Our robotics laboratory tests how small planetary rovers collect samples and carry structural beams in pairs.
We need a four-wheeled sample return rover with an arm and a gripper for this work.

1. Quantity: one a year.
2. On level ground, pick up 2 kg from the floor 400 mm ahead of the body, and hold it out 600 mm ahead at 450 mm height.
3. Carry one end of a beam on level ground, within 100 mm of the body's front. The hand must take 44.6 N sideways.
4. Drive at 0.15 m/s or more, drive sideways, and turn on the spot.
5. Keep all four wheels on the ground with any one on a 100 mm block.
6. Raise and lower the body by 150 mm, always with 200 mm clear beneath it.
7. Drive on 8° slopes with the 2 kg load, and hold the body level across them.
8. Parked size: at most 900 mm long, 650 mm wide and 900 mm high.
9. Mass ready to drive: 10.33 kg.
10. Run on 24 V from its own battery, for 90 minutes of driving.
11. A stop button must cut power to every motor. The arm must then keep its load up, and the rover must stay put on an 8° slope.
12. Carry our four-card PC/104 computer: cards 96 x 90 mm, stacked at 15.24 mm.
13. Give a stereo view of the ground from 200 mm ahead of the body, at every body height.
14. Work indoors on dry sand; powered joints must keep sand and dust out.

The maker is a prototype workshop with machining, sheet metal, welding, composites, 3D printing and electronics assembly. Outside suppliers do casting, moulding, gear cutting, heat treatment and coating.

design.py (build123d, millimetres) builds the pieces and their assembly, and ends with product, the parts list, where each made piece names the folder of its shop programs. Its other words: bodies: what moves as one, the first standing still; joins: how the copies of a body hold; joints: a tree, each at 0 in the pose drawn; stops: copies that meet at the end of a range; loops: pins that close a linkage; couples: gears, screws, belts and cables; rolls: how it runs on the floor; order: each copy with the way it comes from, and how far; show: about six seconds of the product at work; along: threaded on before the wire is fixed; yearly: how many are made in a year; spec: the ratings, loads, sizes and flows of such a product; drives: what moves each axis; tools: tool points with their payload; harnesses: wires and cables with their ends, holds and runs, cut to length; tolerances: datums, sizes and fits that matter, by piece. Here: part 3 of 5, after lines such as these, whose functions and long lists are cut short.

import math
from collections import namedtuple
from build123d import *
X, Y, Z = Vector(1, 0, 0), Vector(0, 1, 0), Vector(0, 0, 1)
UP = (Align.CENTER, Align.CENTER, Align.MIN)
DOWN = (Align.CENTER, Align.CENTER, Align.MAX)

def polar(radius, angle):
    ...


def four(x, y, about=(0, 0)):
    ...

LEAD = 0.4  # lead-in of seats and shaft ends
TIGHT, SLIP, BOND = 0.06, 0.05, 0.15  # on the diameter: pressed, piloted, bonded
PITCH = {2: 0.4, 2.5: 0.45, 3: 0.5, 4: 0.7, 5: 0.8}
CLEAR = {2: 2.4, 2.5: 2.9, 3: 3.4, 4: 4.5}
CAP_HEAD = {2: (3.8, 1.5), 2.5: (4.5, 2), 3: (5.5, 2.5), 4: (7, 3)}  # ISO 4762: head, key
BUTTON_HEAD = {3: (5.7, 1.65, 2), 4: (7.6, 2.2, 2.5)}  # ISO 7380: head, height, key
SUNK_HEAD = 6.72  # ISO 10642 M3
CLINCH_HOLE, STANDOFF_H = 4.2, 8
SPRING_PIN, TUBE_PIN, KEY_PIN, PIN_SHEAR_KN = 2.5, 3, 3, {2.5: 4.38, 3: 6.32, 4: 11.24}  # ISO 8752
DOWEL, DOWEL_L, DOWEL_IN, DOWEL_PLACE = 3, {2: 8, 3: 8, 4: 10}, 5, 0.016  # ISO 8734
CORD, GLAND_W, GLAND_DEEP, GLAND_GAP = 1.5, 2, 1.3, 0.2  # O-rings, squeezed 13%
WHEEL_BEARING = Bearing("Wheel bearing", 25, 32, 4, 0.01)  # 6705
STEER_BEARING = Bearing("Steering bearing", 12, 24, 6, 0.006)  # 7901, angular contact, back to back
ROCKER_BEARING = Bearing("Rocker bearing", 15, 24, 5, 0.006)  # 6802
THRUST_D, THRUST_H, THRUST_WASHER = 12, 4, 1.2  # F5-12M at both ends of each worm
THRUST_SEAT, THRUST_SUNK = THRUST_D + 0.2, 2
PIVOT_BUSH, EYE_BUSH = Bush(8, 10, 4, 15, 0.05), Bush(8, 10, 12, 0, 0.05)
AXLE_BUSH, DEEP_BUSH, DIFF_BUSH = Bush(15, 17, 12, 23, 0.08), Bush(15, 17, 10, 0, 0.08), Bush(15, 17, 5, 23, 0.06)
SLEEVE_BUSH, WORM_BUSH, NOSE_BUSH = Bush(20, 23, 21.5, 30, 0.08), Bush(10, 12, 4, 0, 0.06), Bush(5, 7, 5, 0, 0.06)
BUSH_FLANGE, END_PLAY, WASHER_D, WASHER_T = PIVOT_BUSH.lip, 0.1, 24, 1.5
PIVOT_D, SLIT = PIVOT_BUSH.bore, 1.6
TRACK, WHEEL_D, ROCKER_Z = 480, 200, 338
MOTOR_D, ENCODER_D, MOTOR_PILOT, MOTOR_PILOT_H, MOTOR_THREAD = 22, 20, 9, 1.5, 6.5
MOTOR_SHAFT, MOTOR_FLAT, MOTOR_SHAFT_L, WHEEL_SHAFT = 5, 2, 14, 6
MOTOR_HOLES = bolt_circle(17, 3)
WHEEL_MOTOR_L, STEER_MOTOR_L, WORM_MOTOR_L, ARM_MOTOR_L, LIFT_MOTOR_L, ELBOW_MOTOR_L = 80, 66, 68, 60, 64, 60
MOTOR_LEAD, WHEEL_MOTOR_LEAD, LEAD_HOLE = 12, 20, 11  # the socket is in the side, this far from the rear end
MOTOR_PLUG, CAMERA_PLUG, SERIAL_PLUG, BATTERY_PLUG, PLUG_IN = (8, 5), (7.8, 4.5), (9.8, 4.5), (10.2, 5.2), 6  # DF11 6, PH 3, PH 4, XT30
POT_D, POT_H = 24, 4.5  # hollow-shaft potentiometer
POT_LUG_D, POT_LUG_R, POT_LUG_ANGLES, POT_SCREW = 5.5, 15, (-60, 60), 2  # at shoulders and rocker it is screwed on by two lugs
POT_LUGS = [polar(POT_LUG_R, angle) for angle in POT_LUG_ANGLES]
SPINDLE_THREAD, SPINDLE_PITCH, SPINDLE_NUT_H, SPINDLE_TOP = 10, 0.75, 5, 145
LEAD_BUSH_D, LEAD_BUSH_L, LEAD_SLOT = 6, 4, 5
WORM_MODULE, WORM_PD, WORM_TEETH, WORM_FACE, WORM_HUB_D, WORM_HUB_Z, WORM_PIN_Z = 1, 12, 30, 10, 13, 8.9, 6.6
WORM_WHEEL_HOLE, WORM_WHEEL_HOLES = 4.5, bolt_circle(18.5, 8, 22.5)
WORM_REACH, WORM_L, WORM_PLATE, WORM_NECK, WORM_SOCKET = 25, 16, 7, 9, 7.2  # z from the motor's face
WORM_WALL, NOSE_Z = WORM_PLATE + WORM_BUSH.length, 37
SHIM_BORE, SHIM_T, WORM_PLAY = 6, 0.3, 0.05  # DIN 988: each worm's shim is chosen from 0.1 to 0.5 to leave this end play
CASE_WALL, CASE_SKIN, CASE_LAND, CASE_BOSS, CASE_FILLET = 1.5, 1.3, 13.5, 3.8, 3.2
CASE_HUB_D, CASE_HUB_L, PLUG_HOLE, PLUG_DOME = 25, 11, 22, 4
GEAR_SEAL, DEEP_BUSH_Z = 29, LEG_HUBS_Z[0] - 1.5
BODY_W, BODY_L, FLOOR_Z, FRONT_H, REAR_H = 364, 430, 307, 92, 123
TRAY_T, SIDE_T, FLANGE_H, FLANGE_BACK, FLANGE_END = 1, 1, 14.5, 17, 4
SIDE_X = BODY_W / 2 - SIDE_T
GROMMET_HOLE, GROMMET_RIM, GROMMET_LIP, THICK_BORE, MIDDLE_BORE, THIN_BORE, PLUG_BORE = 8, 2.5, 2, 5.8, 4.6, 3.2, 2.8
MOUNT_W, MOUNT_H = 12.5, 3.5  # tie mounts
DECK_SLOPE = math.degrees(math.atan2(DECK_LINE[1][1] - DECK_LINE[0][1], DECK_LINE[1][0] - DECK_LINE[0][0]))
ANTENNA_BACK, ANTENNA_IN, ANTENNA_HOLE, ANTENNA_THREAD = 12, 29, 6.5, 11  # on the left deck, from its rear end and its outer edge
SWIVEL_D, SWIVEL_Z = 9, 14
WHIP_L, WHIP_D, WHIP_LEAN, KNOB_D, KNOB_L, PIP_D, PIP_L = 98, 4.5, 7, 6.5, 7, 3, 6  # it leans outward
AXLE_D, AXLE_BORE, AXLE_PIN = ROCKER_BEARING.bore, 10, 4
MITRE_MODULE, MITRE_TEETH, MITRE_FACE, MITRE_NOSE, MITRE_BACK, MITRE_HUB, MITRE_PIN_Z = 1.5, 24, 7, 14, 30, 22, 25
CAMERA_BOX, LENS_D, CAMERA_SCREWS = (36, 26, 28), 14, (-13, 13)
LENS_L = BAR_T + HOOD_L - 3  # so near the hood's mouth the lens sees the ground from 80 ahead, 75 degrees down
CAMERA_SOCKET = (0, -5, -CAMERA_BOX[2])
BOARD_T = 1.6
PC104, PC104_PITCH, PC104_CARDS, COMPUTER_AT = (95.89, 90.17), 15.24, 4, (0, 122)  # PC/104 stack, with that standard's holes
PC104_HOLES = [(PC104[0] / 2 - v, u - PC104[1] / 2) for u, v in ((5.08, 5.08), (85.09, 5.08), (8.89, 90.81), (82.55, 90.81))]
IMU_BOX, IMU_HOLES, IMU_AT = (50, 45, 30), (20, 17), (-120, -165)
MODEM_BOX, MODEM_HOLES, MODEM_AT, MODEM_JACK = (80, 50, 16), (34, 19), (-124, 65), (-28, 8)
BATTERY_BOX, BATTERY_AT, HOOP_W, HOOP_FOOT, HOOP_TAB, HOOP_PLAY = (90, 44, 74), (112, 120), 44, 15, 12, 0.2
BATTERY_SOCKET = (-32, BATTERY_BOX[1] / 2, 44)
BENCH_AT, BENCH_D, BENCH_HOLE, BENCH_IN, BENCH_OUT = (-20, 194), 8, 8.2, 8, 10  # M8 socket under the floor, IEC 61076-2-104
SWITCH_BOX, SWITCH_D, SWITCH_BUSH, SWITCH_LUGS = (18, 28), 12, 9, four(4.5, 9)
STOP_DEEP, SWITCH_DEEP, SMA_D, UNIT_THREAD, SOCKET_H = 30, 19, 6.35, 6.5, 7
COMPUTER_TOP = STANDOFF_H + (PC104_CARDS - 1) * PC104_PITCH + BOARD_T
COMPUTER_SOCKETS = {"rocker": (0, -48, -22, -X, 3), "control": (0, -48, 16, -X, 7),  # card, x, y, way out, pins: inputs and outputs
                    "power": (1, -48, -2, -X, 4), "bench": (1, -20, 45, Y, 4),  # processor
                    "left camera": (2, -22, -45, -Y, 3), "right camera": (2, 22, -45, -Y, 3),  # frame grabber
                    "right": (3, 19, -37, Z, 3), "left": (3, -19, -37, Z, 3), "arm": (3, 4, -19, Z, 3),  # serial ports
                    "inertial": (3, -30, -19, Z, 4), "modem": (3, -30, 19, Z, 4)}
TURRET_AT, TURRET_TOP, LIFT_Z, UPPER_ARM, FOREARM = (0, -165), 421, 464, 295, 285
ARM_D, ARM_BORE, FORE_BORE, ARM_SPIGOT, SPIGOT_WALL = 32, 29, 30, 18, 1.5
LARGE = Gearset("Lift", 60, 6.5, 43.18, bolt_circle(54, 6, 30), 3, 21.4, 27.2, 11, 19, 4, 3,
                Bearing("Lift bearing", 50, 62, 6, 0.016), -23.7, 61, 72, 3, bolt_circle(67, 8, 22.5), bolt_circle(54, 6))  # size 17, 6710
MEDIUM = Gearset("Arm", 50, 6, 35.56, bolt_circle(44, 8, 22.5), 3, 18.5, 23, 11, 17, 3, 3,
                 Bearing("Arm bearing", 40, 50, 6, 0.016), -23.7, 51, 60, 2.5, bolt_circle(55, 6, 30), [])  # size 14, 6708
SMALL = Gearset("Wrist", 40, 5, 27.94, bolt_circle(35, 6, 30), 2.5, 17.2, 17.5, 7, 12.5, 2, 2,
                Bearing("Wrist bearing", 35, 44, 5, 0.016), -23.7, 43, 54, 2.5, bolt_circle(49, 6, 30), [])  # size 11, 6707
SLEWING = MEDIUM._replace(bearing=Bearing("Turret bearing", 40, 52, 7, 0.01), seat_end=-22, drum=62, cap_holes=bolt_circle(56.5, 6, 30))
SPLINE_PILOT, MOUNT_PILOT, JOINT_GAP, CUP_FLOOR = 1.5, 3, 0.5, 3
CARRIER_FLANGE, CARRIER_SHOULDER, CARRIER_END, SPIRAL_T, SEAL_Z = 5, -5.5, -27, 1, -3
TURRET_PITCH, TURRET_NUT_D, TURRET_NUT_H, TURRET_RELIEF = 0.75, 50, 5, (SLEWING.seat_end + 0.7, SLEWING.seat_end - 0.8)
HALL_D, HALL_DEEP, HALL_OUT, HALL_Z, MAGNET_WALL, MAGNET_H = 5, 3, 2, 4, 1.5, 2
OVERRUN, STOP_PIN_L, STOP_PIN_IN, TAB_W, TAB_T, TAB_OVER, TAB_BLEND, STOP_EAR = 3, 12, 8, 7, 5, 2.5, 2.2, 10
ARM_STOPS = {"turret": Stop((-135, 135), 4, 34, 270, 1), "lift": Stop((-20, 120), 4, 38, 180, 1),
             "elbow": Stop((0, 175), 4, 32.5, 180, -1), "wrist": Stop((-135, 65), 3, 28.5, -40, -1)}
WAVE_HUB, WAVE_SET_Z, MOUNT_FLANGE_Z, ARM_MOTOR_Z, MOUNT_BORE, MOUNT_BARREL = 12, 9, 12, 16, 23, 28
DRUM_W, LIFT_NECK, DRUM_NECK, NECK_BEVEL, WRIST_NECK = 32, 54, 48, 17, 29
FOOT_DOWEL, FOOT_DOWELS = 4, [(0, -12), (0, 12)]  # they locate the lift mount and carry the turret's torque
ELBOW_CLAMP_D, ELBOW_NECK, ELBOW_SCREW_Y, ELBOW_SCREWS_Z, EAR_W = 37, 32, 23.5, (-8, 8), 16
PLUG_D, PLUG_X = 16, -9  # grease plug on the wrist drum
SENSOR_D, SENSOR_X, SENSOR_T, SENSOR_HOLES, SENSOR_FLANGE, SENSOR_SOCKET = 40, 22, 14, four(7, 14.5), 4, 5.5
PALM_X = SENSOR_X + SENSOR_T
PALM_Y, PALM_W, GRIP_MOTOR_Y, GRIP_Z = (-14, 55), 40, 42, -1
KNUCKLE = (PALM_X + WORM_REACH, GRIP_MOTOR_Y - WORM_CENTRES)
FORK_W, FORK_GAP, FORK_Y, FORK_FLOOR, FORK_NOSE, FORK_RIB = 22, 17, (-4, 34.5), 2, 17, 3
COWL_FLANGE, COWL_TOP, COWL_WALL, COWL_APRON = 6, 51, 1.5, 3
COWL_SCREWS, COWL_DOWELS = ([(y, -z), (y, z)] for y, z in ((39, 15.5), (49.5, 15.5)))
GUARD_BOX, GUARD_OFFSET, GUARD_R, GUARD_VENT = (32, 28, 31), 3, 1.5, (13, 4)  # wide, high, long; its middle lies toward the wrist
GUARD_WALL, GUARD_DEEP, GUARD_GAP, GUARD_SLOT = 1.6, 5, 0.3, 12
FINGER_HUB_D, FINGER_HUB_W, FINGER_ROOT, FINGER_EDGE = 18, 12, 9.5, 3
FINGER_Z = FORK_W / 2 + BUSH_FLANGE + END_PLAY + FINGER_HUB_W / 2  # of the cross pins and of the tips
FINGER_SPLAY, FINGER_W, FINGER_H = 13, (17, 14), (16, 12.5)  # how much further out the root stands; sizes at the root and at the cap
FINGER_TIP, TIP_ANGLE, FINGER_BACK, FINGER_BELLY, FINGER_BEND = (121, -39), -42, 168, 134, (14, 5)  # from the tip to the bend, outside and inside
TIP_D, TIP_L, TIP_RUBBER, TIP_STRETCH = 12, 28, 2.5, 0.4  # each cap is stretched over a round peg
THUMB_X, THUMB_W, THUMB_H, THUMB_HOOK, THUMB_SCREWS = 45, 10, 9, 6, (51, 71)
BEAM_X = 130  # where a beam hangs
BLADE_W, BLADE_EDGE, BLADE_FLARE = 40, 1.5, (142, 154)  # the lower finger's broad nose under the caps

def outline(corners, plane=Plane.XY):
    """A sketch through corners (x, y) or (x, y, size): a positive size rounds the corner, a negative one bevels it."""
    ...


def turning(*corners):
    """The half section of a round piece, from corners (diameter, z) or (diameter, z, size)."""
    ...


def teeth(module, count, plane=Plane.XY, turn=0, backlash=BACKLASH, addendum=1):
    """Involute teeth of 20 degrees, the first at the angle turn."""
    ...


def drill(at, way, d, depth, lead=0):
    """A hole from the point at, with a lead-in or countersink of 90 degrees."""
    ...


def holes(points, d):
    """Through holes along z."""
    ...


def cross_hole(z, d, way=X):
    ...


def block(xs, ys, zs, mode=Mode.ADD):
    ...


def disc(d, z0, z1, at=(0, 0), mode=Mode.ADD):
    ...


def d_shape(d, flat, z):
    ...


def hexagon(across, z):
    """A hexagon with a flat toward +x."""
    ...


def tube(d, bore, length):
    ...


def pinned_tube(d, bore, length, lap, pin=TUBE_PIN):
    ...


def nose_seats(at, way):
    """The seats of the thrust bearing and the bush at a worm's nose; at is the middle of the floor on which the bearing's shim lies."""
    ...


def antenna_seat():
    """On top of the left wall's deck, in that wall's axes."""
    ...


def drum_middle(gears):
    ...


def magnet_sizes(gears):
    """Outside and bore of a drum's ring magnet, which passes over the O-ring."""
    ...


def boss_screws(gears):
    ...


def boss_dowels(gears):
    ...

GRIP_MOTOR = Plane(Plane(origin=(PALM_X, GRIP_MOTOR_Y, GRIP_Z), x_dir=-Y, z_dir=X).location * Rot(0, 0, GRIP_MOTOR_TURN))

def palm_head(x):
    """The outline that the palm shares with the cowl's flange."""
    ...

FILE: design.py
def make_gripper_frame():
    front, step, nose, (low, high) = PALM_X + WORM_PLATE, PALM_X + WORM_WALL, KNUCKLE[0] + FORK_NOSE, FORK_Y
    with BuildPart() as frame:
        with BuildSketch(Plane.YZ.offset(PALM_X)):
            with Locations((sum(PALM_Y) / 2, 0)):
                RectangleRounded(PALM_Y[1] - PALM_Y[0], PALM_W, 4)
        extrude(amount=WORM_PLATE)
        extrude(palm_head(front), step - front)
        blend = [(low, FORK_W / 2), (high, FORK_W / 2, 3.2), (high, PALM_W / 2), (high + 1, PALM_W / 2)]
        extrude(outline([(y, -z, *r) for y, z, *r in blend] + blend[::-1], Plane.YZ.offset(front)), step - front)
        block((front, nose), FORK_Y, (-FORK_W / 2, FORK_W / 2))
        with BuildSketch(Plane.YZ.offset(front)):
            with Locations(((FORK_FLOOR + high) / 2, 0)):
                RectangleRounded(high - FORK_FLOOR, FORK_GAP, 4.2)
        extrude(amount=nose - front, mode=Mode.SUBTRACT)
        block((step, nose), (KNUCKLE[1], high), (-FORK_GAP / 2, FORK_GAP / 2), Mode.SUBTRACT)
        for way in (-1, 1):  # two ribs keep the lower finger in line
            block((front + 9, nose), (low - FORK_RIB, low), (way * (THUMB_W + 2 * SLIP) / 2, way * FORK_W / 2))
        drill((step, GRIP_MOTOR_Y, GRIP_Z), -X, WORM_BUSH.od, WORM_BUSH.length + THRUST_H, 0.3)
        drill(GRIP_MOTOR.origin, X, MOTOR_PILOT, WORM_PLATE)
        for point in MOTOR_HOLES:
            drill(GRIP_MOTOR.from_local_coords(point), X, CLEAR[2.5], WORM_WALL)
        for y, z in SENSOR_HOLES + COWL_SCREWS:
            drill((PALM_X, y, z), X, CLEAR[3], WORM_WALL)
        for y, z in COWL_DOWELS:
            drill((step, y, z), -X, DOWEL, WORM_WALL)
        for way in (-1, 1):
            drill((*KNUCKLE, way * FORK_W / 2), -way * Z, PIVOT_BUSH.od, FORK_W, 0.3)
        for x in THUMB_SCREWS:
            drill((x, low, 0), Y, 4, FORK_FLOOR - low)
    return frame.part


def make_gripper_cowl():
    """Shuts the fork's top and front round the gears, and bears the worm's nose."""
    back, nose, seat, (low, high) = PALM_X + WORM_WALL, KNUCKLE[0] + FORK_NOSE, PALM_X + NOSE_Z, FORK_Y
    roof, front = COWL_TOP - COWL_WALL, nose + COWL_APRON
    with BuildPart() as cowl:
        extrude(palm_head(back), COWL_FLANGE)
        extrude(outline([(back, low), (front, low), (front, COWL_TOP, 4), (back, COWL_TOP)]), FORK_W / 2, both=True)
        block((back, nose + END_PLAY), (low, high + END_PLAY), (-PALM_W, PALM_W), Mode.SUBTRACT)
        extrude(outline([(high, -FORK_GAP / 2), (roof, -FORK_GAP / 2, 4.2), (roof, FORK_GAP / 2, 4.2), (high, FORK_GAP / 2)],
                        Plane.YZ.offset(back)), seat - THRUST_SUNK - back, mode=Mode.SUBTRACT)
        drill((back, GRIP_MOTOR_Y, GRIP_Z), X, MOTOR_D + 0.4, 3)  # room for the motor's screws
        nose_seats((seat, GRIP_MOTOR_Y, GRIP_Z), X)
        for y, z in COWL_SCREWS:
            drill((back, y, z), X, 3, COWL_FLANGE)
        for y, z in COWL_DOWELS:
            drill((back, y, z), X, DOWEL, COWL_FLANGE, 0.3)
    return cowl.part


def make_encoder_guard():
    """A hollow block, pressed over the encoder at the rear of the gripper's motor; it anchors the hand's cables."""
    (wide, high, long), t = GUARD_BOX, GUARD_WALL
    with BuildPart() as guard:
        with Locations((GUARD_OFFSET, 0, -t)):
            Box(*GUARD_BOX, align=UP)
        fillet(guard.edges(), GUARD_R)
        with Locations((GUARD_OFFSET, 0, GUARD_DEEP)):
            Box(wide - 2 * t, high - 2 * t, long - 2 * t - GUARD_DEEP, align=UP, mode=Mode.SUBTRACT)
        drill((0, 0, long - t), -Z, MOTOR_D + 2 * GUARD_GAP, t)
        drill((0, 0, GUARD_DEEP), -Z, ENCODER_D - BOND, GUARD_DEEP, LEAD)
        block((-GUARD_SLOT / 2, GUARD_SLOT / 2), (-high, 0), (GUARD_DEEP, 2 * MOTOR_LEAD - GUARD_DEEP), Mode.SUBTRACT)  # for the plug
        with Locations((GUARD_OFFSET, high / 2, long - 2 * t)):
            Box(GUARD_VENT[0], 2 * t, GUARD_VENT[1], align=DOWN, mode=Mode.SUBTRACT)
    return guard.part


def make_finger_shaft():
    end = FINGER_Z + FINGER_HUB_W / 2
    with BuildPart() as shaft:
        revolve(turning((0, -end), (PIVOT_D, -end, -LEAD), (PIVOT_D, end, -LEAD), (0, end)), Axis.Z)
        for z, way in ((-FINGER_Z, Y), (GRIP_Z + WORM_PIN_Z, X), (FINGER_Z, Y)):
            cross_hole(z, SPRING_PIN, way)
    return shaft.part


TIP = Plane(origin=(*FINGER_TIP, 0), x_dir=(*polar(1, TIP_ANGLE), 0), z_dir=Z)
CAP_HEEL = Vector(KNUCKLE) + TIP.from_local_coords((-TIP_D / 2, -TIP_D / 2 - TIP_RUBBER))  # the underside of the shut caps, at their ends


def upper_finger(way):
    """A claw that rises from the knuckle, bends over, and runs down and inward to the peg for its cap; way is its side."""
    r, (deep, slim), (outside, inside) = FINGER_ROOT, FINGER_H, FINGER_BEND
    back, top, toe, belly = (tuple(TIP.from_local_coords(p))[:2] for p in
                             ((-FINGER_BACK, slim / 2), (-TIP_L, slim / 2), (-TIP_L, -slim / 2), (-FINGER_BELLY, slim / 2 - deep)))

    def flank(x, side):
        left = 1 - 2 * x / (top[0] + toe[0])
        return x, way * (FINGER_Z + FINGER_SPLAY * left + side * (FINGER_W[1] + (FINGER_W[0] - FINGER_W[1]) * left) / 2)

    hub, ends = FINGER_Z - FINGER_HUB_W / 2, (-2 * r, FINGER_TIP[0])
    with BuildPart() as finger:
        extrude(outline([(-r - 1, -r, r - 1), (*back, outside), top, toe, (*belly, inside), (r, -r, r - 1)]), PALM_W + r, both=True)
        extrude(outline([flank(x, side) for side in (-1, 1) for x in ends[::side]], Plane.XZ), FINGER_BACK, both=True, mode=Mode.INTERSECT)
        flanks = finger.faces().filter_by(lambda face: abs(face.normal_at().Z) > 0.5)
        fillet(flanks.edges().filter_by(lambda edge: TIP.to_local_coords(edge.center()).X < -TIP_L - 1), FINGER_EDGE)
        disc(FINGER_HUB_D, way * hub, way * (FINGER_Z + FINGER_SPLAY))
        with Locations(TIP.offset(way * FINGER_Z).location * Plane.YZ.location):
            add(round_peg(TIP_D, -TIP_L, 0))
        drill((0, 0, way * hub), way * Z, PIVOT_D, PALM_W, 0.3)
        cross_hole(way * FINGER_Z, SPRING_PIN, Y)
    return finger.part


def round_peg(d, start, end):
    with BuildPart(mode=Mode.PRIVATE) as peg:
        with BuildSketch(Plane.XZ):
            with BuildLine():
                Polyline((0, end), (0, start), (d / 2, start), (d / 2, end - d / 2))
                CenterArc((0, end - d / 2), d / 2, 0, 90)
            make_face()
        revolve(axis=Axis.Z)
    return peg.part


def make_left_finger():
    return upper_finger(1)


def make_right_finger():
    return upper_finger(-1)


def make_lower_finger():
    """Passes through the hole of a beam, which hangs behind the hook; the caps shut on the slope of its nose."""
    top, sole, (narrow, wide) = FORK_Y[0], FORK_Y[0] - THUMB_H, BLADE_FLARE
    edge, crest = ((CAP_HEEL.X + (y - CAP_HEEL.Y) / math.tan(math.radians(TIP_ANGLE)), y) for y in (sole + BLADE_EDGE, top + THUMB_HOOK))
    plan = [(THUMB_X, THUMB_W / 2), (narrow, THUMB_W / 2, 6), (wide, BLADE_W / 2, 4), (edge[0], BLADE_W / 2, 2)]
    with BuildPart() as finger:
        extrude(outline([(THUMB_X, top), (THUMB_X, sole), (edge[0], sole), edge, (*crest, 4), (BEAM_X + 4, crest[1], 2), (BEAM_X, top, 4.5)]),
                BLADE_W / 2, both=True)
        extrude(outline([(x, -z, *r) for x, z, *r in plan] + plan[::-1], Plane.XZ), BLADE_W, both=True, mode=Mode.INTERSECT)
        for x in THUMB_SCREWS:
            drill((x, top, 0), -Y, CLEAR[4], THUMB_H)
    return finger.part

# ---------------------------------------------------------------- Bought parts

def make_cap_screw(d, length):
    head, key = CAP_HEAD[d]
    with BuildPart() as screw:
        disc(d, -length, 0)
        disc(head, 0, d)
        extrude(hexagon(key, d), -0.55 * d, mode=Mode.SUBTRACT)
    return screw.part


def make_button_screw(d, length):
    head, high, key = BUTTON_HEAD[d]
    with BuildPart() as screw:
        revolve(turning((0, -length), (d, -length), (d, 0), (head, 0), (0.8 * head, 0.65 * high), (1.25 * key, high), (0, high)), Axis.Z)
        extrude(hexagon(key, high), -0.65 * high, mode=Mode.SUBTRACT)
    return screw.part


def make_countersunk_screw(d, length):
    with BuildPart() as screw:
        revolve(turning((0, -length), (d, -length), (d, (d - SUNK_HEAD) / 2), (SUNK_HEAD, 0), (0, 0)), Axis.Z)
        extrude(hexagon(2, 0), -1.2, mode=Mode.SUBTRACT)
    return screw.part


def make_set_screw(d, length):
    with BuildPart() as screw:
        disc(d, -length, 0)
        extrude(hexagon(d / 2, 0), -1.2, mode=Mode.SUBTRACT)
    return screw.part


def make_spring_pin(d, length):
    """Drawn a little into the hole that it presses on."""
    with BuildPart() as pin:
        disc(d + TIGHT, 0, length)
        chamfer(pin.edges().filter_by(GeomType.CIRCLE), d / 10)
        Hole(0.3 * d)
        block((-0.15, 0.15), (0, d), (0, length), Mode.SUBTRACT)
    return pin.part


def make_spindle_nut():
    with BuildPart() as nut:
        add(tube(18, SPINDLE_THREAD, SPINDLE_NUT_H))
        with PolarLocations(9, 4):
            Box(3, 3, SPINDLE_NUT_H, align=UP, mode=Mode.SUBTRACT)
    return nut.part


def make_lock_nut():
    with BuildPart() as nut:
        extrude(hexagon(7, 0), 3.2)
        disc(6.6, 3.2, 5)
        Hole(2)
    return nut.part


def make_clinch_nut():
    with BuildPart() as nut:
        revolve(turning((3, -0.9), (CLINCH_HOLE, -0.9), (CLINCH_HOLE, 0), (6.3, 0), (6.3, 1.5), (3, 1.5)), Axis.Z)
    return nut.part


def make_standoff():
    return tube(CLINCH_HOLE, 3, STANDOFF_H)


def make_dowel(d):
    with BuildPart() as pin:
        disc(d + 0.01, 0, DOWEL_L[d])  # m6
        chamfer(pin.edges().filter_by(GeomType.CIRCLE), d / 10)
    return pin.part


def make_o_ring(bore):
    with BuildPart() as ring:
        Torus((bore + CORD) / 2, CORD / 2)
    return ring.part


def make_ring_magnet(gears):
    return tube(*magnet_sizes(gears), MAGNET_H)


def race(bearing):
    return bearing.bore + 0.32 * (bearing.od - bearing.bore)


def make_inner_ring(bearing):
    with BuildPart() as ring:
        revolve(turning((bearing.bore, 0, -0.3), (race(bearing), 0), (race(bearing), bearing.width), (bearing.bore, bearing.width, -0.3)), Axis.Z)
    return ring.part


def make_outer_ring(bearing):
    """The outer ring with balls and recessed seals."""
    inner, land, w = race(bearing) + 0.1, bearing.od + bearing.bore - race(bearing), bearing.width
    with BuildPart() as ring:
        revolve(turning((inner, 0.3), (land, 0.3), (land, 0), (bearing.od, 0, -0.3), (bearing.od, w, -0.3),
                        (land, w), (land, w - 0.3), (inner, w - 0.3)), Axis.Z)
    return ring.part


def make_worm_shim():
    return tube(THRUST_D, SHIM_BORE, SHIM_T)


def make_shaft_washer():
    return tube(THRUST_D - 0.2, MOTOR_SHAFT, THRUST_WASHER)


def make_housing_washer():
    """The housing washer with the cage of balls, which lie under the shaft washer."""
    with BuildPart() as washer:
        disc(THRUST_D - SLIP, THRUST_WASHER - THRUST_H, 2 * THRUST_WASHER - THRUST_H)
        disc(THRUST_D - 1, THRUST_WASHER - THRUST_H, 0)
        Hole((MOTOR_SHAFT + 0.2) / 2)
    return washer.part


def make_bush(bush):
    with BuildPart() as piece:
        disc(bush.od, bush.lip - bush.length, 0)
        if bush.flange:
            disc(bush.flange, 0, bush.lip)
        drill((0, 0, bush.lip), -Z, bush.bore + bush.play, bush.length, 0.3)
    return piece.part


def make_retaining_ring(ring):
    with BuildPart() as piece:
        add(tube(ring.od, ring.groove, ring.thick))
        block((0, ring.od), (-1.5, 1.5), (0, ring.thick), Mode.SUBTRACT)
    return piece.part


def make_thrust_washer():
    return tube(WASHER_D, AXLE_D + 0.2, WASHER_T)


def socket(mouth, out, row, plug):
    with Locations(Plane(origin=mouth, x_dir=row, z_dir=out)):
        Box(plug[0] + 0.4, plug[1] + 0.4, PLUG_IN, align=DOWN, mode=Mode.SUBTRACT)


def make_gearmotor(length, shaft=MOTOR_SHAFT, lead=MOTOR_LEAD):
    """Gearhead, motor and encoder behind the face at z = 0; the socket faces -x."""
    gearhead, d = 38 - length, MOTOR_D
    with BuildPart() as motor:
        revolve(turning((0, -length), (ENCODER_D, -length, -0.5), (ENCODER_D, 6 - length), (d, 6 - length), (d, gearhead - 1), (d - 1, gearhead - 0.5), (d, gearhead),
                        (d, 0, -0.5), (MOTOR_PILOT - SLIP, 0), (MOTOR_PILOT - SLIP, MOTOR_PILOT_H), (0, MOTOR_PILOT_H)), Axis.Z)
        drill((0, 0, MOTOR_PILOT_H), -Z, shaft + SLIP, MOTOR_PILOT_H + 8)
        for x, y in MOTOR_HOLES:
            drill((x, y, 0), -Z, 2.5, MOTOR_THREAD)
        socket((-d / 2, 0, lead - length), -X, Z, MOTOR_PLUG)
    return motor.part


def make_motor_shaft(length, d=MOTOR_SHAFT):
    with BuildPart() as shaft:
        disc(d, -8, length / 4)
        extrude(d_shape(d, MOTOR_FLAT, 0), length)
    return shaft.part


def make_pot_case():
    return tube(POT_D - BOND, 12 + SLIP, POT_H)


def make_lugged_pot_case():
    with BuildPart() as case:
        add(make_pot_case())
        with BuildSketch():
            for angle in POT_LUG_ANGLES:
                with Locations(polar(POT_LUG_R - POT_LUG_D / 2, angle)):
                    SlotCenterToCenter(POT_LUG_D, POT_LUG_D, rotation=angle)
        extrude(amount=POT_H)
        holes(POT_LUGS, CLEAR[POT_SCREW])
    return case.part


def make_pot_rotor():
    with BuildPart() as rotor:
        disc(12, 0.3, POT_H - 0.3)
        Hole((PIVOT_D - TIGHT) / 2)
    return rotor.part


def make_angle_sensor():
    with BuildPart() as sensor:
        disc(HALL_D - BOND, -HALL_DEEP, HALL_OUT)
    return sensor.part


def make_worm_wheel():
    twist = math.degrees(WORM_FACE / WORM_PD / WORM_TEETH)
    with BuildPart() as wheel:
        loft([teeth(WORM_MODULE, WORM_TEETH, Plane.XY.offset(way * WORM_FACE / 2), way * twist).face() for way in (-1, 1)], ruled=True)
        disc(WORM_HUB_D, 0, WORM_HUB_Z)
        drill((0, 0, -WORM_FACE / 2), Z, PIVOT_D, WORM_FACE + WORM_HUB_Z, 0.3)
        holes(WORM_WHEEL_HOLES, WORM_WHEEL_HOLE)
        cross_hole(WORM_PIN_Z, SPRING_PIN)
    return wheel.part


def make_mitre_gear(idler=False):
    """The apex of its cones is the origin. The idler comes with a dry bush, drawn as one with it."""
    m, r, bore = MITRE_MODULE, MITRE_MODULE * MITRE_TEETH / 2, AXLE_D + SLIP * idler
    small, tip, root = 1 - MITRE_FACE / (r * math.sqrt(2)), m / math.sqrt(2), 1.5 * m / math.sqrt(2)
    flank = [(-1.25 * m, 0.5 * m), (-0.5 * m, 0.68 * m), (0, 0.84 * m), (0.5 * m, 1.06 * m), (1.2 * m, 1.44 * m)]  # height, half the gap
    with BuildPart() as gear:
        revolve(turning((bore, MITRE_NOSE, -LEAD), (2 * (2 * r * small - MITRE_NOSE), MITRE_NOSE), (2 * (r + tip) * small, (r - tip) * small),
                        (2 * (r + tip), r - tip), (2 * (r - 2 * root), r + 2 * root), (MITRE_HUB, r + 2 * root), (MITRE_HUB, MITRE_BACK),
                        (bore, MITRE_BACK, -0.8)), Axis.Z)
        ends = [outline([(h * f, w * f) for h, w in flank] + [(h * f, -w * f) for h, w in reversed(flank)],
                        Plane(origin=(r * f, 0, r * f), x_dir=X - Z, z_dir=X + Z)).face() for f in (small - 0.05, 1.05)]
        gap = loft(ends, ruled=True, mode=Mode.PRIVATE)
        with PolarLocations(0, MITRE_TEETH, 180 / MITRE_TEETH):
            add(gap, mode=Mode.SUBTRACT)
        if not idler:
            cross_hole(MITRE_PIN_Z, AXLE_PIN, Y)
    return gear.part


def make_circular_spline(gears):
    with BuildPart() as ring:
        disc(gears.od - 0.02, 0, gears.width)
        chamfer(ring.edges().filter_by(GeomType.CIRCLE), LEAD)
        Hole(0.501 * gears.pitch)  # its fine teeth are drawn smooth
        holes(gears.holes + gears.spare_holes, CLEAR[gears.screw])
    return ring.part


def make_flexspline(gears):
    d, floor = 0.993 * gears.pitch, -gears.cup
    with BuildPart() as cup:
        revolve(turning((gears.pilot, floor, -0.3), (d - 0.4, floor, -1.5), (d - 0.4, -0.5), (d, 0), (d, gears.width), (d - 1.2, gears.width),
                        (d - 1.2, floor + 0.5, -1.3), (gears.boss, floor + 0.5), (gears.boss, floor + CUP_FLOOR), (gears.pilot, floor + CUP_FLOOR)), Axis.Z)
        holes(boss_screws(gears), CLEAR[gears.boss_screw])
        holes(boss_dowels(gears), gears.dowel)
    return cup.part


def make_wave_generator(gears):
    with BuildPart() as plug:
        disc(0.993 * gears.pitch - 1.3, 0, gears.width - 0.3)  # its ellipse is drawn round
        chamfer(plug.edges().sort_by(Axis.Z)[0], LEAD)
        disc(WAVE_HUB, 0, MOUNT_FLANGE_Z)
        Hole(MOTOR_SHAFT / 2)
        drill((-WAVE_HUB / 2, 0, WAVE_SET_Z), X, 3, WAVE_HUB / 2)
    return plug.part


def make_carbon_tube():
    return pinned_tube(ARM_D, ARM_BORE, UPPER_ARM - LIFT_NECK - ELBOW_NECK, ARM_SPIGOT)


def make_force_sensor():
    with BuildPart() as sensor:
        revolve(turning((0, 0), (SENSOR_D, 0, -0.5), (SENSOR_D, SENSOR_T - 3), (SENSOR_D - 2, SENSOR_T - 3), (SENSOR_D - 2, SENSOR_T), (0, SENSOR_T)), Axis.Z)
        for x, y in SENSOR_HOLES:
            drill((x, y, 0), Z, 3, UNIT_THREAD)
            drill((x, y, SENSOR_T), -Z, 3, UNIT_THREAD)
        socket((0, -SENSOR_D / 2, SENSOR_SOCKET), -Y, X, SERIAL_PLUG)
    return sensor.part


def make_finger_cap():
    with BuildPart() as cap:
        add(round_peg(TIP_D + 2 * TIP_RUBBER, -TIP_L, TIP_RUBBER))
        fillet(cap.edges().sort_by(Axis.Z)[0], TIP_RUBBER - 1)
        add(round_peg(TIP_D - TIP_STRETCH, -TIP_L, 0), mode=Mode.SUBTRACT)
    return cap.part


def make_camera():
    with BuildPart() as camera:
        Box(*CAMERA_BOX, align=DOWN)
        revolve(turning((0, 0), (LENS_D, 0), (LENS_D, LENS_L), (LENS_D - 3, LENS_L), (LENS_D - 6, LENS_L - 2), (0, LENS_L - 1)), Axis.Z)
        for x in CAMERA_SCREWS:
            drill((x, 0, 0), -Z, 2.5, UNIT_THREAD)
        socket(CAMERA_SOCKET, -Z, X, CAMERA_PLUG)
    return camera.part


def computer_socket(port):
    """The mouth of a card's socket: upright on the top card, lying at the edge of the others."""
    card, x, y, out, _ = COMPUTER_SOCKETS[port]
    z = STANDOFF_H + card * PC104_PITCH + BOARD_T + (SOCKET_H if out == Z else SERIAL_PLUG[1] / 2 + 0.8)
    return Plane(origin=(x, y, z), x_dir=Y if out.X else X, z_dir=out)


def make_computer():
    """Input and output card, processor, frame grabber and serial card on four pillars, each with its own sockets."""
    with BuildPart() as stack:
        for k in range(PC104_CARDS):
            z = STANDOFF_H + k * PC104_PITCH
            with Locations((0, 0, z)):
                Box(*PC104, BOARD_T, align=UP)
                with GridLocations(24, 0, 3, 1):
                    Box(16, 14, BOARD_T + 2.5, align=UP)
            if k:
                block((38, 46), (-36, 36), (z - PC104_PITCH, z))  # the bus
        for x, y in PC104_HOLES:
            disc(6, 0, COMPUTER_TOP + 2, (x, y))
            drill((x, y, 0), Z, 3, UNIT_THREAD)
        for port, (*_, pins) in COMPUTER_SOCKETS.items():
            long, wide = SERIAL_PLUG[0] + 2 * (pins - 4), SERIAL_PLUG[1]
            with Locations(computer_socket(port)):
                Box(long + 1.6, wide + 1.6, SOCKET_H, align=DOWN)
                Box(long + 0.4, wide + 0.4, SOCKET_H, align=DOWN, mode=Mode.SUBTRACT)
    return stack.part


def make_unit(box, hole_at):
    """A cased unit with four tapped holes in its base and a socket toward +x."""
    with BuildPart() as unit:
        Box(*box, align=UP)
        fillet(unit.edges().filter_by(Axis.Z), 3)
        for x, y in four(*hole_at):
            drill((x, y, 0), Z, 3, UNIT_THREAD)
        socket((box[0] / 2, 0, box[2] / 2), X, Y, SERIAL_PLUG)
    return unit.part


def make_modem():
    with BuildPart() as modem:
        add(make_unit(MODEM_BOX, MODEM_HOLES))
        with Locations(Plane(origin=(MODEM_JACK[0], -MODEM_BOX[1] / 2, MODEM_BOX[2] / 2), z_dir=-Y)):
            Cylinder(SMA_D / 2, MODEM_JACK[1], align=UP)  # SMA jack
    return modem.part


def make_battery():
    with BuildPart() as battery:
        Box(*BATTERY_BOX, align=UP)
        fillet(battery.edges(), 3)
        socket(BATTERY_SOCKET, Y, X, BATTERY_PLUG)
    return battery.part


def make_antenna():
    """A whip on a stiff ball swivel, which is set to take out the deck's slope."""
    top, neck = WHIP_L - PIP_L, WHIP_L - PIP_L - KNOB_L
    with BuildPart() as whip:
        revolve(turning((0, 0), (WHIP_D, 0), (WHIP_D, neck), (KNOB_D, neck + 1), (KNOB_D, top, 1.5), (PIP_D, top), (PIP_D, WHIP_L, 1), (0, WHIP_L)), Axis.Z)
    with BuildPart() as antenna:
        revolve(turning((0, -ANTENNA_THREAD), (SMA_D, -ANTENNA_THREAD), (SMA_D, 0), (SWIVEL_D + 1, 0), (SWIVEL_D + 1, SWIVEL_Z - 2, -0.5),
                        (0, SWIVEL_Z - 2)), Axis.Z)
        with Locations(Pos(0, 0, SWIVEL_Z) * Rot(-DECK_SLOPE, -WHIP_LEAN, 0)):
            Sphere(SWIVEL_D / 2)
            add(whip.part)
    return antenna.part


def make_panel_nut(d, across, high):
    with BuildPart() as nut:
        extrude(hexagon(across, 0), high)
        Hole(d / 2)
    return nut.part


def make_stop_button():
    with BuildPart() as button:
        revolve(turning((0, -STOP_DEEP), (15, -STOP_DEEP), (15, -10), (16, -10), (16, 0), (20, 0), (20, 5),
                        (12, 5), (12, 13), (30, 13), (30, 27, 6), (0, 27)), Axis.Z)
    return button.part


def make_main_switch():
    with BuildPart() as switch:
        with Locations((0, 0, -TRAY_T)):
            Box(*SWITCH_BOX, SWITCH_DEEP - TRAY_T, align=DOWN)
        revolve(turning((0, -TRAY_T), (SWITCH_D, -TRAY_T), (SWITCH_D, SWITCH_BUSH), (4, SWITCH_BUSH), (6, 26, 2), (0, 26)), Axis.Z)
    return switch.part


def make_bench_socket():
    with BuildPart() as port:
        disc(BENCH_D, -BENCH_OUT, BENCH_IN)
        extrude(hexagon(10, 0), -3)
        drill((0, 0, -BENCH_OUT), Z, 5.7, 7)
    return port.part


def make_shaft_plug():
    barbs = [corner for z in (-6, -3) for corner in ((AXLE_BORE - 1, z), (AXLE_BORE + TIGHT, z + 1), (AXLE_BORE + TIGHT, z + 3))]
    with BuildPart() as plug:
        revolve(turning((0, 0), (AXLE_BORE - 3, 0), (AXLE_BORE - 3, -6), *barbs, (AXLE_D, 0), (AXLE_D, 1.5, 1), (0, 1.5)), Axis.Z)
    return plug.part


def make_tie_mount():
    with BuildPart() as mount:
        Box(MOUNT_W, MOUNT_W, 1.2, align=UP)
        Box(7, 6, MOUNT_H, align=UP)
        block((-1.6, 1.6), (-3, 3), (1.2, MOUNT_H - 1), Mode.SUBTRACT)
    return mount.part


def make_grommet(panel, bore):
    hole = GROMMET_HOLE
    with BuildPart() as grommet:
        revolve(turning((bore, GROMMET_LIP), (hole + GROMMET_RIM, GROMMET_LIP, -1), (hole + GROMMET_RIM, 0), (hole, 0), (hole, -panel),
                        (hole + 1.2, -panel), (hole - 1.2, -panel - GROMMET_LIP), (bore, -panel - GROMMET_LIP)), Axis.Z)
    return grommet.part


def make_plug_grommet():
    """Rides on the lead. Its hole gives two fingertips room at the shoulder motor's plug, and it is snapped in once that is home."""
    hole, panel, rim, room = PLUG_HOLE, CASE_SKIN, PLUG_HOLE + GROMMET_RIM, PLUG_HOLE - 4
    with BuildPart() as grommet:
        revolve(turning((PLUG_BORE, PLUG_DOME), (rim, PLUG_DOME, -2), (rim, 0), (hole, 0), (hole, -panel), (hole + 1.2, -panel),
                        (hole - 1.2, -panel - GROMMET_LIP), (room, -panel - GROMMET_LIP), (room, PLUG_DOME - 1.5), (PLUG_BORE, PLUG_DOME - 1.5)), Axis.Z)
    return grommet.part


def make_sleeve_grommet():
    d = LEAD_BUSH_D + 0.4
    with BuildPart() as grommet:
        revolve(turning((THIN_BORE, 1), (d + 1.6, 1), (d + 1.6, 0), (d, 0), (d, -LEAD_BUSH_L, -0.5), (THIN_BORE, -LEAD_BUSH_L)), Axis.Z)
    return grommet.part


# ---------------------------------------------------------------- Bill of materials

AL, AL_HARD, AL_SHEET = "aluminium 6061-T6", "aluminium 7075-T6", "aluminium 5052-H32"
BRIGHT = "aluminium"
BLACK, RED, OLIVE, GREY, CREAM = (f"{dye} anodised aluminium" for dye in ("#1c1c1e", "#c0301e", "#8c8c76", "#5a5a56", "#c4bb8c"))
PIECES = {}


def made(material, finish, *names):
    for name in names:
        PIECES[name] = {"folder": name.lower().replace(" ", "_"), "material": material, "finish": finish}


def bought(name, sold_as, material, finish, grams, **more):
    PIECES[name] = {"bought": sold_as, "material": material, "finish": finish, "grams": grams, **more}


def thread(d, start, end, male=False, pitch=None):
    return {"male": male, "d": d, "pitch": pitch or PITCH[d], "from": list(start), "to": list(end)}


def tapped(points, d, z, depth):
    return [thread(d, (x, y, z), (x, y, z + depth)) for x, y in points]


made(AL, BRIGHT, "Spoked hub", "Hub barrel", "Knee fitting", "Outer leg hub", "Inner leg hub", "Link tube", "Link eye", "Shoulder case",
     "Shoulder cover", "Motor plate", "Differential case", "Differential lid", "Axle tube", "Pivot housing", "Cross tube",
     "Tube plug", "Camera bar", "Camera hood", "Elbow mount", "Wrist mount", "Lift mount", "Arm pedestal", "Turret cap", "Elbow clamp",
     "Forearm tube", "Grease plug", "Wrist clamp", "Lower finger", "Shaft spacer", "Countershaft spacer", "Worm steady", "Turret nut")
made(AL, BLACK, "Steering housing", "Steering head", "Steering cheek", "Leg tube", "Shoulder strap", "Turret drum", "Lift drum", "Elbow drum",
     "Wrist drum", "Lift cap", "Elbow cap", "Wrist cap")
made(AL, RED, "Wheel bracket", "Drive sleeve", "Motor cap")
made(AL, OLIVE, "Rim")
made(AL, GREY, "Shoulder hatch")
made(AL, CREAM, "Gripper frame", "Gripper cowl")
made("PA12", "#d2c994 plastic", "Left finger", "Right finger")
made("PA12", "white plastic", "Encoder guard")
made(AL_HARD, GREY, "Half shaft", "Spider shaft", "Knee post", "Link post", "Shoulder post")
made(AL_HARD, BRIGHT, "Lift carrier", "Arm carrier", "Wrist carrier", "Turret carrier")
made(AL_SHEET, BRIGHT, "Tray", "Right wall", "Left wall", "Arm bed", "Battery strap")
made("alloy steel 42CrMo4", "nickel", "Steering spindle", "Drive hexagon")
made("stainless steel 420", "stainless steel", "Countershaft", "Sensed countershaft", "Finger shaft", "Worm", "Inner leg gear", "Outer leg gear")
made("FR4", "green plastic", "Driver board", "Power board")
PIECES["Camera hood"]["inside"] = "black paint"
PIECES["Grease plug"]["threads"] = [thread(5, (0, 0, -1.5), (0, 0, -6), male=True)]
PIECES["Wrist drum"]["threads"] = [thread(5, *((PLUG_X, SMALL.drum / 2 - y, drum_middle(SMALL)) for y in (0, 7)))]
PIECES["Turret carrier"]["threads"] = [thread(SLEWING.bearing.bore, (0, 0, TURRET_RELIEF[1]), (0, 0, CARRIER_END), True, TURRET_PITCH)]
PIECES["Turret nut"]["threads"] = [thread(SLEWING.bearing.bore, (0, 0, 0), (0, 0, TURRET_NUT_H), pitch=TURRET_PITCH)]

MOTOR_LENGTHS = {"Wheel": WHEEL_MOTOR_L, "Steering": STEER_MOTOR_L, "Worm": WORM_MOTOR_L, "Arm": ARM_MOTOR_L, "Lift": LIFT_MOTOR_L, "Elbow": ELBOW_MOTOR_L}
for kind, rating, finish, grams in (("Wheel", "14 W, 406 to 1, 4.3 N m, magnetic detent brake 3 mN m", "bright steel", 139),
                                    ("Steering", "6 W, 690 to 1, 2 N m", "black paint", 108),
                                    ("Worm", "14 W, 83 to 1, 1.05 N m, gearhead 1.2 N m", "bright steel", 116),
                                    ("Arm", "10 W, 26 to 1, 0.28 N m, magnetic detent brake 4 mN m", "bright steel", 98),
                                    ("Lift", "10 W, 35 to 1, 0.38 N m, magnetic detent brake 8 mN m", "black paint", 102),
                                    ("Elbow", "10 W, 29 to 1, 0.31 N m, magnetic detent brake 6 mN m", "black paint", 98)):
    sold_as = f"planetary gear motor 22 mm with encoder, 24 V, {rating}"
    bought(f"{kind} motor", sold_as, "steel", finish, grams, threads=tapped(MOTOR_HOLES, 2.5, 0, -MOTOR_THREAD))
    bought(f"{kind} motor shaft", sold_as, "hardened steel", "bright steel", 5 if kind == "Wheel" else 3)
for ring, grams in (("inner", 4), ("outer", 7)):
    PIECES[f"{ROCKER_BEARING.name} {ring} ring"] = {"bought": "BEARING 6802"}
    bought(f"{STEER_BEARING.name} {ring} ring", "sealed angular contact ball bearing 7901, 12 x 24 x 6, 25 degrees", "bearing steel", "bright steel", grams)
for ring, grams in (("inner", 2.7), ("outer", 4.6)):
    bought(f"{WHEEL_BEARING.name} {ring} ring", "sealed thin section ball bearing 6705, 25 x 32 x 4, 0.84 kN static", "bearing steel", "bright steel", grams)
for ring, grams in (("inner", 12), ("outer", 19)):
    bought(f"Turret bearing {ring} ring", "angular contact ball bearing 71808, 40 x 52 x 7, 25 degrees, 4.9 kN static", "bearing steel", "bright steel", grams)
for washer, grams in (("shaft", 0.8), ("housing", 1.3)):
    bought(f"Thrust bearing {washer} washer", "thrust ball bearing F5-12M, 5 x 12 x 4", "bearing steel", "bright steel", grams)
for gears, size, rating, share in ((LARGE, "17, M4 output holes", "24 N m rated, 39 average, 54 peak", 1.65),
                                   (MEDIUM, "14, high-torque series", "10 N m rated, 14 average, 36 peak", 1),
                                   (SMALL, "11", "5 N m rated, 8.9 average, 11 peak", 0.55)):
    sold_as = "sealed thin section bearing {1} x {2} x {3}".format(*gears.bearing)
    bought(f"{gears.name} bearing inner ring", sold_as, "bearing steel", "bright steel", 8 * share)
    bought(f"{gears.name} bearing outer ring", sold_as, "bearing steel", "bright steel", 14 * share)
    sold_as = f"strain wave reducer, cup component set {size}, dowel holes in the boss, 5 mm input bore, 100 to 1, {rating}"
    bought(f"{gears.name} circular spline", sold_as, "cast iron", "grey steel", 45 * share)
    bought(f"{gears.name} flexspline", sold_as, "alloy steel", "bright steel", 18 * share, flexible=True)
    bought(f"{gears.name} wave generator", sold_as, "bearing steel", "bright steel", 27 * share,
           threads=[thread(3, (-WAVE_HUB / 2, 0, WAVE_SET_Z), (-MOTOR_SHAFT / 2, 0, WAVE_SET_Z))])
    PIECES[f"{gears.name} O-ring"] = {"bought": f"ORING {gears.seal}x{CORD}"}
    bought(f"{gears.name} ring magnet", "bonded NdFeB ring magnet {:g} x {:g} x {}, magnetised across its diameter".format(*magnet_sizes(gears), MAGNET_H),
           "NdFeB", "black paint", round(gears.seal / 16, 1))
    bought(f"{gears.name} circlip", f"light spiral circlip for a {gears.bearing.bore} shaft", "spring steel", "bright steel", 1.8 * share, flexible=True)
for name, bush, grams in (("Pivot bush", PIVOT_BUSH, 0.2), ("Eye bush", EYE_BUSH, 0.5), ("Axle bush", AXLE_BUSH, 1),
                          ("Sleeve bush", SLEEVE_BUSH, 3.8), ("Differential bush", DIFF_BUSH, 0.6), ("Deep bush", DEEP_BUSH, 0.7),
                          ("Worm bush", WORM_BUSH, 0.2), ("Nose bush", NOSE_BUSH, 0.15)):
    bought(name, f"{'flanged' if bush.flange else 'plain'} polymer bush {bush.bore} x {bush.od} x {bush.length}", "PA6-GF30", "dark grey plastic", grams)
bought("Axle circlip", "shaft circlip DIN 471 15 x 1, groove 14.3 x 1.1", "spring steel", "blackened spring steel", 0.7, flexible=True)
bought("Wheel circlip", "light spiral circlip for a 25 shaft, groove 24.2 x 0.8", "spring steel", "bright steel", 0.6, flexible=True)
bought("Thrust washer", f"polymer thrust washer {AXLE_D} x {WASHER_D} x {WASHER_T}", "PA6-GF30", "dark grey plastic", 0.6)
bought("Worm shim", f"shim ring DIN 988 {SHIM_BORE} x {THRUST_D} x {SHIM_T}, thickness chosen at assembly", "steel", "bright steel", 0.2)
for d, grams in ((SMALL.dowel, 0.2), (DOWEL, 0.45), (FOOT_DOWEL, 1)):
    bought(f"Dowel {d}x{DOWEL_L[d]}", f"hardened dowel pin ISO 8734 {d} m6 x {DOWEL_L[d]}", "hardened steel", "bright steel", grams)
bought("Angle sensor", "linear Hall sensor DRV5055A1, 5 V, TO-92, potted with a three-core tail", "PBT-GF30", "black plastic", 0.2)
bought("Potentiometer", "hollow-shaft potentiometer 24 mm, bore 8, 10k", "PBT-GF30", "black plastic", 3)
bought("Potentiometer rotor", "hollow-shaft potentiometer 24 mm, bore 8, 10k", "acetal", "white plastic", 0.5)
bought("Lugged potentiometer", "hollow-shaft potentiometer 24 mm with two M2 lugs, bore 8, 10k", "PBT-GF30", "black plastic", 3.3)
bought("Lugged potentiometer rotor", "hollow-shaft potentiometer 24 mm with two M2 lugs, bore 8, 10k", "acetal", "white plastic", 0.5)
bought("Worm wheel", "stock worm wheel, module 1, 30 teeth, face 10, 7 N m on a hardened worm, rebored to 8 and lightened", "aluminium bronze", "bronze", 42)
bought("Mitre gear", "stock bevel gear 1 to 1, module 1.5, 24 teeth, bore 15", "hardened steel", "blackened steel", 48)
bought("Idler mitre gear", "stock bevel gear 1 to 1, module 1.5, 24 teeth, bushed to bore 15", "hardened steel", "blackened steel", 48)
bought("Carbon tube", f"carbon fibre tube {ARM_D} x {ARM_BORE}, cut to length and drilled", "carbon fibre", "#34342e plastic", 48)
bought("Force sensor", "force and torque sensor 40 mm, 5 V, RS-485, 240 N, 8 N m", "aluminium", "aluminium", 50,
       threads=tapped(SENSOR_HOLES, 3, 0, UNIT_THREAD) + tapped(SENSOR_HOLES, 3, SENSOR_T, -UNIT_THREAD))
bought("Finger cap", f"round dip-moulded rubber end cap for a {TIP_D} mm rod, {TIP_L} deep", "rubber", "#e2582a rubber", 4)
bought("Camera", "video camera 12 V 1 W with 150 degree circular fisheye lens", "aluminium", "black plastic", 36,
       threads=tapped([(x, 0) for x in CAMERA_SCREWS], 2.5, 0, -UNIT_THREAD))
bought("Computer", "PC/104 computer stack 5 V 8 W: 266 MHz processor with Ethernet, analogue and digital I/O card, "
       "frame grabber with 12 V camera supply, RS-232/485 serial card with powered ports", "FR4", "#1f4a30 plastic", 320,
       threads=tapped(PC104_HOLES, 3, 0, UNIT_THREAD))
bought("Inertial unit", "inertial measurement unit 12 V 1 W, serial", "aluminium", "black paint", 65, threads=tapped(four(*IMU_HOLES), 3, 0, UNIT_THREAD))
bought("Modem", "radio modem 2.4 GHz, 12 V 2 W, serial", "aluminium", "grey paint", 60, threads=tapped(four(*MODEM_HOLES), 3, 0, UNIT_THREAD))
bought("Battery", "lithium-ion battery pack 24 V 100 Wh 15 A with protection circuit, thermistor and XT30 socket", "ABS", "light grey plastic", 520)
bought("Antenna", "swivel whip antenna 2.4 GHz, SMA bulkhead", "brass", "black plastic", 9, threads=[thread(SMA_D, (0, 0, 0), (0, 0, -ANTENNA_THREAD), True, 0.7)])
bought("Antenna nut", "SMA panel nut 1/4-36", "brass", "brass", 0.4, threads=[thread(SMA_D, (0, 0, 0), (0, 0, 2), pitch=0.7)])
bought("Stop button", "latching emergency stop button 16 mm, 1 NC, 30 V 2 A", "PA6", "red plastic", 16, threads=[thread(16, (0, 0, 0), (0, 0, -10), True, 1)])
bought("Stop button nut", "panel nut M16x1", "PA6", "grey plastic", 1.5, threads=[thread(16, (0, 0, 0), (0, 0, 4), pitch=1)])
bought("Main switch", "toggle switch, two poles, 30 V DC 20 A", "steel", "nickel", 24,
       threads=[thread(SWITCH_D, (0, 0, -TRAY_T), (0, 0, SWITCH_BUSH), True, 0.75)])
bought("Switch nut", f"panel nut M{SWITCH_D}x0.75", "brass", "nickel", 1.2, threads=[thread(SWITCH_D, (0, 0, 0), (0, 0, 2.5), pitch=0.75)])
bought("Bench socket", "M8 panel connector, 4 poles, solder cups, IP67", "brass", "nickel", 5, threads=[thread(BENCH_D, (0, 0, 0), (0, 0, BENCH_IN), True, 0.5)])
bought("Bench socket nut", f"panel nut M{BENCH_D}x0.5", "brass", "nickel", 0.8, threads=[thread(BENCH_D, (0, 0, 0), (0, 0, 2.5), pitch=0.5)])
for name, panel, bore in (("Leg", SIDE_T, THICK_BORE), ("Shoulder", SIDE_T, MIDDLE_BORE), ("Camera", TRAY_T, THIN_BORE)):
    bought(f"{name} grommet", f"push-in rubber grommet for an {GROMMET_HOLE} mm hole, bore {bore}, {panel} mm panel", "rubber", "black rubber", 0.4)
bought("Plug grommet", f"push-in rubber membrane grommet for a {PLUG_HOLE} mm hole, pierced {PLUG_BORE}", "rubber", "black rubber", 1.8)
bought("Sleeve grommet", f"rubber sleeve grommet for a {LEAD_BUSH_D} mm hole, bore {THIN_BORE}", "rubber", "black rubber", 0.3)
bought("Spindle nut", "self-locking slotted bearing nut M10x0.75, 18 x 5", "steel", "blackened steel", 6,
       threads=[thread(SPINDLE_THREAD, (0, 0, 0), (0, 0, SPINDLE_NUT_H), pitch=SPINDLE_PITCH)])
bought("Shaft plug", f"ribbed tube end plug for a {AXLE_BORE} mm bore", "LDPE", "black plastic", 0.5)
bought("Tie mount", f"adhesive cable tie mount {MOUNT_W} x {MOUNT_W}", "PA6", "white plastic", 0.3)
for name, standard in (("Lock nut", "ISO10511 M4"), ("Clinch nut", "CLINCH M3"), ("Standoff", "STANDOFF M3x8"),
                       ("Shoulder O-ring", f"ORING {GEAR_SEAL}x{CORD}")):
    PIECES[name] = {"bought": standard}


# ---------------------------------------------------------------- Placing the copies, in the order of assembly

PLACES, BODIES, JOINS, ORDER = {}, {"chassis": []}, [], []
JOINTS, COUPLES, LOOPS, STOPS, DRIVES, WHEELS = [], [], [], [], [], []
MOTORS, POTS, HOLDERS, MOUNTS, GROMMETS = {}, {}, {}, {}, {}  # what the wiring reaches and is tied to
COSINES, COVERS = {}, []  # the second sensor of each arm joint; what is pushed home over a plug
FLIP, ALONG_X = Rot(180, 0, 0), Plane.YZ.location
FLOOR = Pos(0, 0, FLOOR_Z)


def frame(origin, x, z):
    return Plane(origin=origin, x_dir=x, z_dir=z).location


def at_z(z):
    return Pos(0, 0, z)


def point(place, *xyz):
    return [round(v, 4) for v in (place * Pos(*xyz)).position]


def heading(place, way=Z):
    return [round(v, 6) for v in (place * Pos(way.normalized())).position - place.position]


def copy(piece, place, body):
    PLACES.setdefault(piece, []).append(place)
    name = f"{piece}-{len(PLACES[piece])}"
    BODIES.setdefault(body, []).append(name)
    return name

class Bench:
    """The steps of the main assembly, or of a group that is built aside. Ways are in each copy's own axes."""

    def __init__(self, name=None):
        self.name, self.steps = name, [] if name else ORDER

    def step(self, names, place, way, travel):
        self.steps.append({"put": names, "from": heading(place, way), "travel": travel} if self.steps else {"put": names})

    def put(self, piece, places, body, way=Z, travel=40, **joins):
        places = places if isinstance(places, list) else [places]
        names = [copy(piece, place, body) for place in places]
        self.step(names, places[0], way, travel)
        JOINS.extend([name, other, how] for name in names for how, other in joins.items())
        return names[0]

    def take(self, group, place, way=Z, travel=60):
        ORDER.append({"group": group.name, "steps": group.steps})
        self.step([f"@{group.name}"], place, way, travel)

    def screws(self, kind, d, length, place, points, body, travel=None):
        standard = {"Cap": "ISO4762", "Button": "ISO7380", "Countersunk": "ISO10642", "Set": "ISO4026"}[kind]
        PIECES[f"{kind} screw M{d}x{length}"] = {"bought": f"{standard} M{d}x{length}"}
        return self.put(f"{kind} screw M{d}x{length}", [place * Pos(*p) for p in points], body, travel=travel or length + 8)

    def screws_below(self, kind, d, length, place, points, body):
        return self.screws(kind, d, length, place * FLIP, [(x, -y) for x, y in points], body)

    def pin(self, d, length, place, way, body, *into):
        """A spring pin, with its middle at place."""
        name, grams = f"Spring pin {d}x{length}", round(0.0038 * d * d * length, 2)
        bought(name, f"slotted spring pin ISO 8752 {d} x {length}, heavy duty, {PIN_SHEAR_KN[d]} kN", "spring steel", "oiled spring steel", grams, flexible=True)
        pin = self.put(name, place * frame(way * -length / 2, X if way.Z else Z, way), body, travel=length + 10)
        JOINS.extend([pin, other, "press"] for other in into)
        return pin

    def stop_pin(self, joint, place, face, way, body, into):
        """An arm joint's stop, which stands out of the face at that height."""
        stop = ARM_STOPS[joint]
        self.pin(stop.pin, STOP_PIN_L, place * Pos(*stop.at, face + way.Z * (STOP_PIN_L / 2 - STOP_PIN_IN)), way, body, into)

    def dowels(self, place, points, body, into, d=DOWEL):
        """Dowels that stand out of the face z = 0 of place."""
        self.put(f"Dowel {d}x{DOWEL_L[d]}", [place * Pos(*p, -DOWEL_IN) for p in points], body, travel=12, press=into)

    def unit(self, place, fixed, moving, way=Z, travel=40, turn=0):
        """Both parts of a bought unit, each as (piece, body) or (piece, body, join, copy)."""
        names = [copy(fixed[0], place, fixed[1]), copy(moving[0], place * Rot(0, 0, turn), moving[1])]
        self.step(names, place, way, travel)
        JOINS.extend([name, part[3], part[2]] for name, part in zip(names, (fixed, moving)) if len(part) > 2)
        return names

    def bearing(self, bearing, place, inner_body, outer_body, way=Z, travel=45):
        return self.unit(place, (f"{bearing.name} inner ring", inner_body), (f"{bearing.name} outer ring", outer_body), way, travel)

    def motor(self, joint, kind, place, body, shaft_body, wall, turn=0):
        """A gearmotor, screwed on through a wall."""
        names = self.unit(place, (f"{kind} motor", body), (f"{kind} motor shaft", shaft_body), -Z, 100, turn)
        self.screws("Cap", 2.5, 16 if wall == WORM_WALL else 8, place * at_z(wall), MOTOR_HOLES, body)
        lead = WHEEL_MOTOR_LEAD if kind == "Wheel" else MOTOR_LEAD
        MOTORS[joint] = {"on": names[0], "by": "DF11 6", "at": point(place, -MOTOR_D / 2, 0, lead - MOTOR_LENGTHS[kind]),
                         "out": heading(place, -X), "row": heading(place)}
        return names

    def grommet(self, name, kind, panel, place):
        GROMMETS[name] = self.put(f"{kind} grommet", place, "chassis", travel=15, snap=panel), place

    def tie_mount(self, name, on, place, body="chassis"):
        """The cable runs along x."""
        MOUNTS[name] = self.put("Tie mount", place, body, travel=12, glue=on), place

    def potentiometer(self, joint, place, body, rotor_body, way, out, lugs=False):
        """It comes onto its shaft from the side way, as do the screws of its lugs."""
        piece = "Lugged potentiometer" if lugs else "Potentiometer"
        names = self.unit(place, (piece, body), (f"{piece} rotor", rotor_body), way, 15)
        if lugs:
            self.screws("Cap", POT_SCREW, 8, place * frame((Z + way) * POT_H / 2, X, way), POT_LUGS, body)
        POTS[joint] = {"on": names[0], "by": "lead", "at": point(place, out.normalized() * POT_D / 2 + Z * POT_H / 2), "out": heading(place, out)}
        return names[1]


def seat(rings, shaft, housing):
    for inner, outer in rings:
        JOINS.extend([[inner, shaft, "press"], [outer, housing, "press"]])


def hinge(name, on, moves, place, way=Z, **more):
    JOINTS.append({"name": name, "type": "hinge", "on": on, "moves": moves, "at": point(place, 0, 0, 0), "axis": heading(place, way), **more})


def couple(follows, driver, ratio, *between, **more):
    COUPLES.append({"follows": follows, "drive": driver, "ratio": ratio, "between": list(between), **more})


def drive(joint, motor, rated, peak, speed, **more):
    DRIVES.append({"joint": joint, "by": motor, "rated": rated, "peak": peak, "speed": speed, **more})


MAIN = Bench()
ORIGIN = [(0, 0)]
SIDES = {"right": Pos(0, 0, ROCKER_Z), "left": Pos(0, 0, ROCKER_Z) * Rot(0, 0, 180)}
WALLS = {"right": FLOOR * Pos(SIDE_X, 0) * ALONG_X, "left": FLOOR * Pos(-SIDE_X, 0) * ALONG_X}
FRONT_WALL, REAR_WALL = FLOOR * frame((0, -BODY_L / 2, 0), X, -Y), FLOOR * frame((0, BODY_L / 2, 0), X, -Y)
ANTENNA = WALLS["left"] * antenna_seat().location
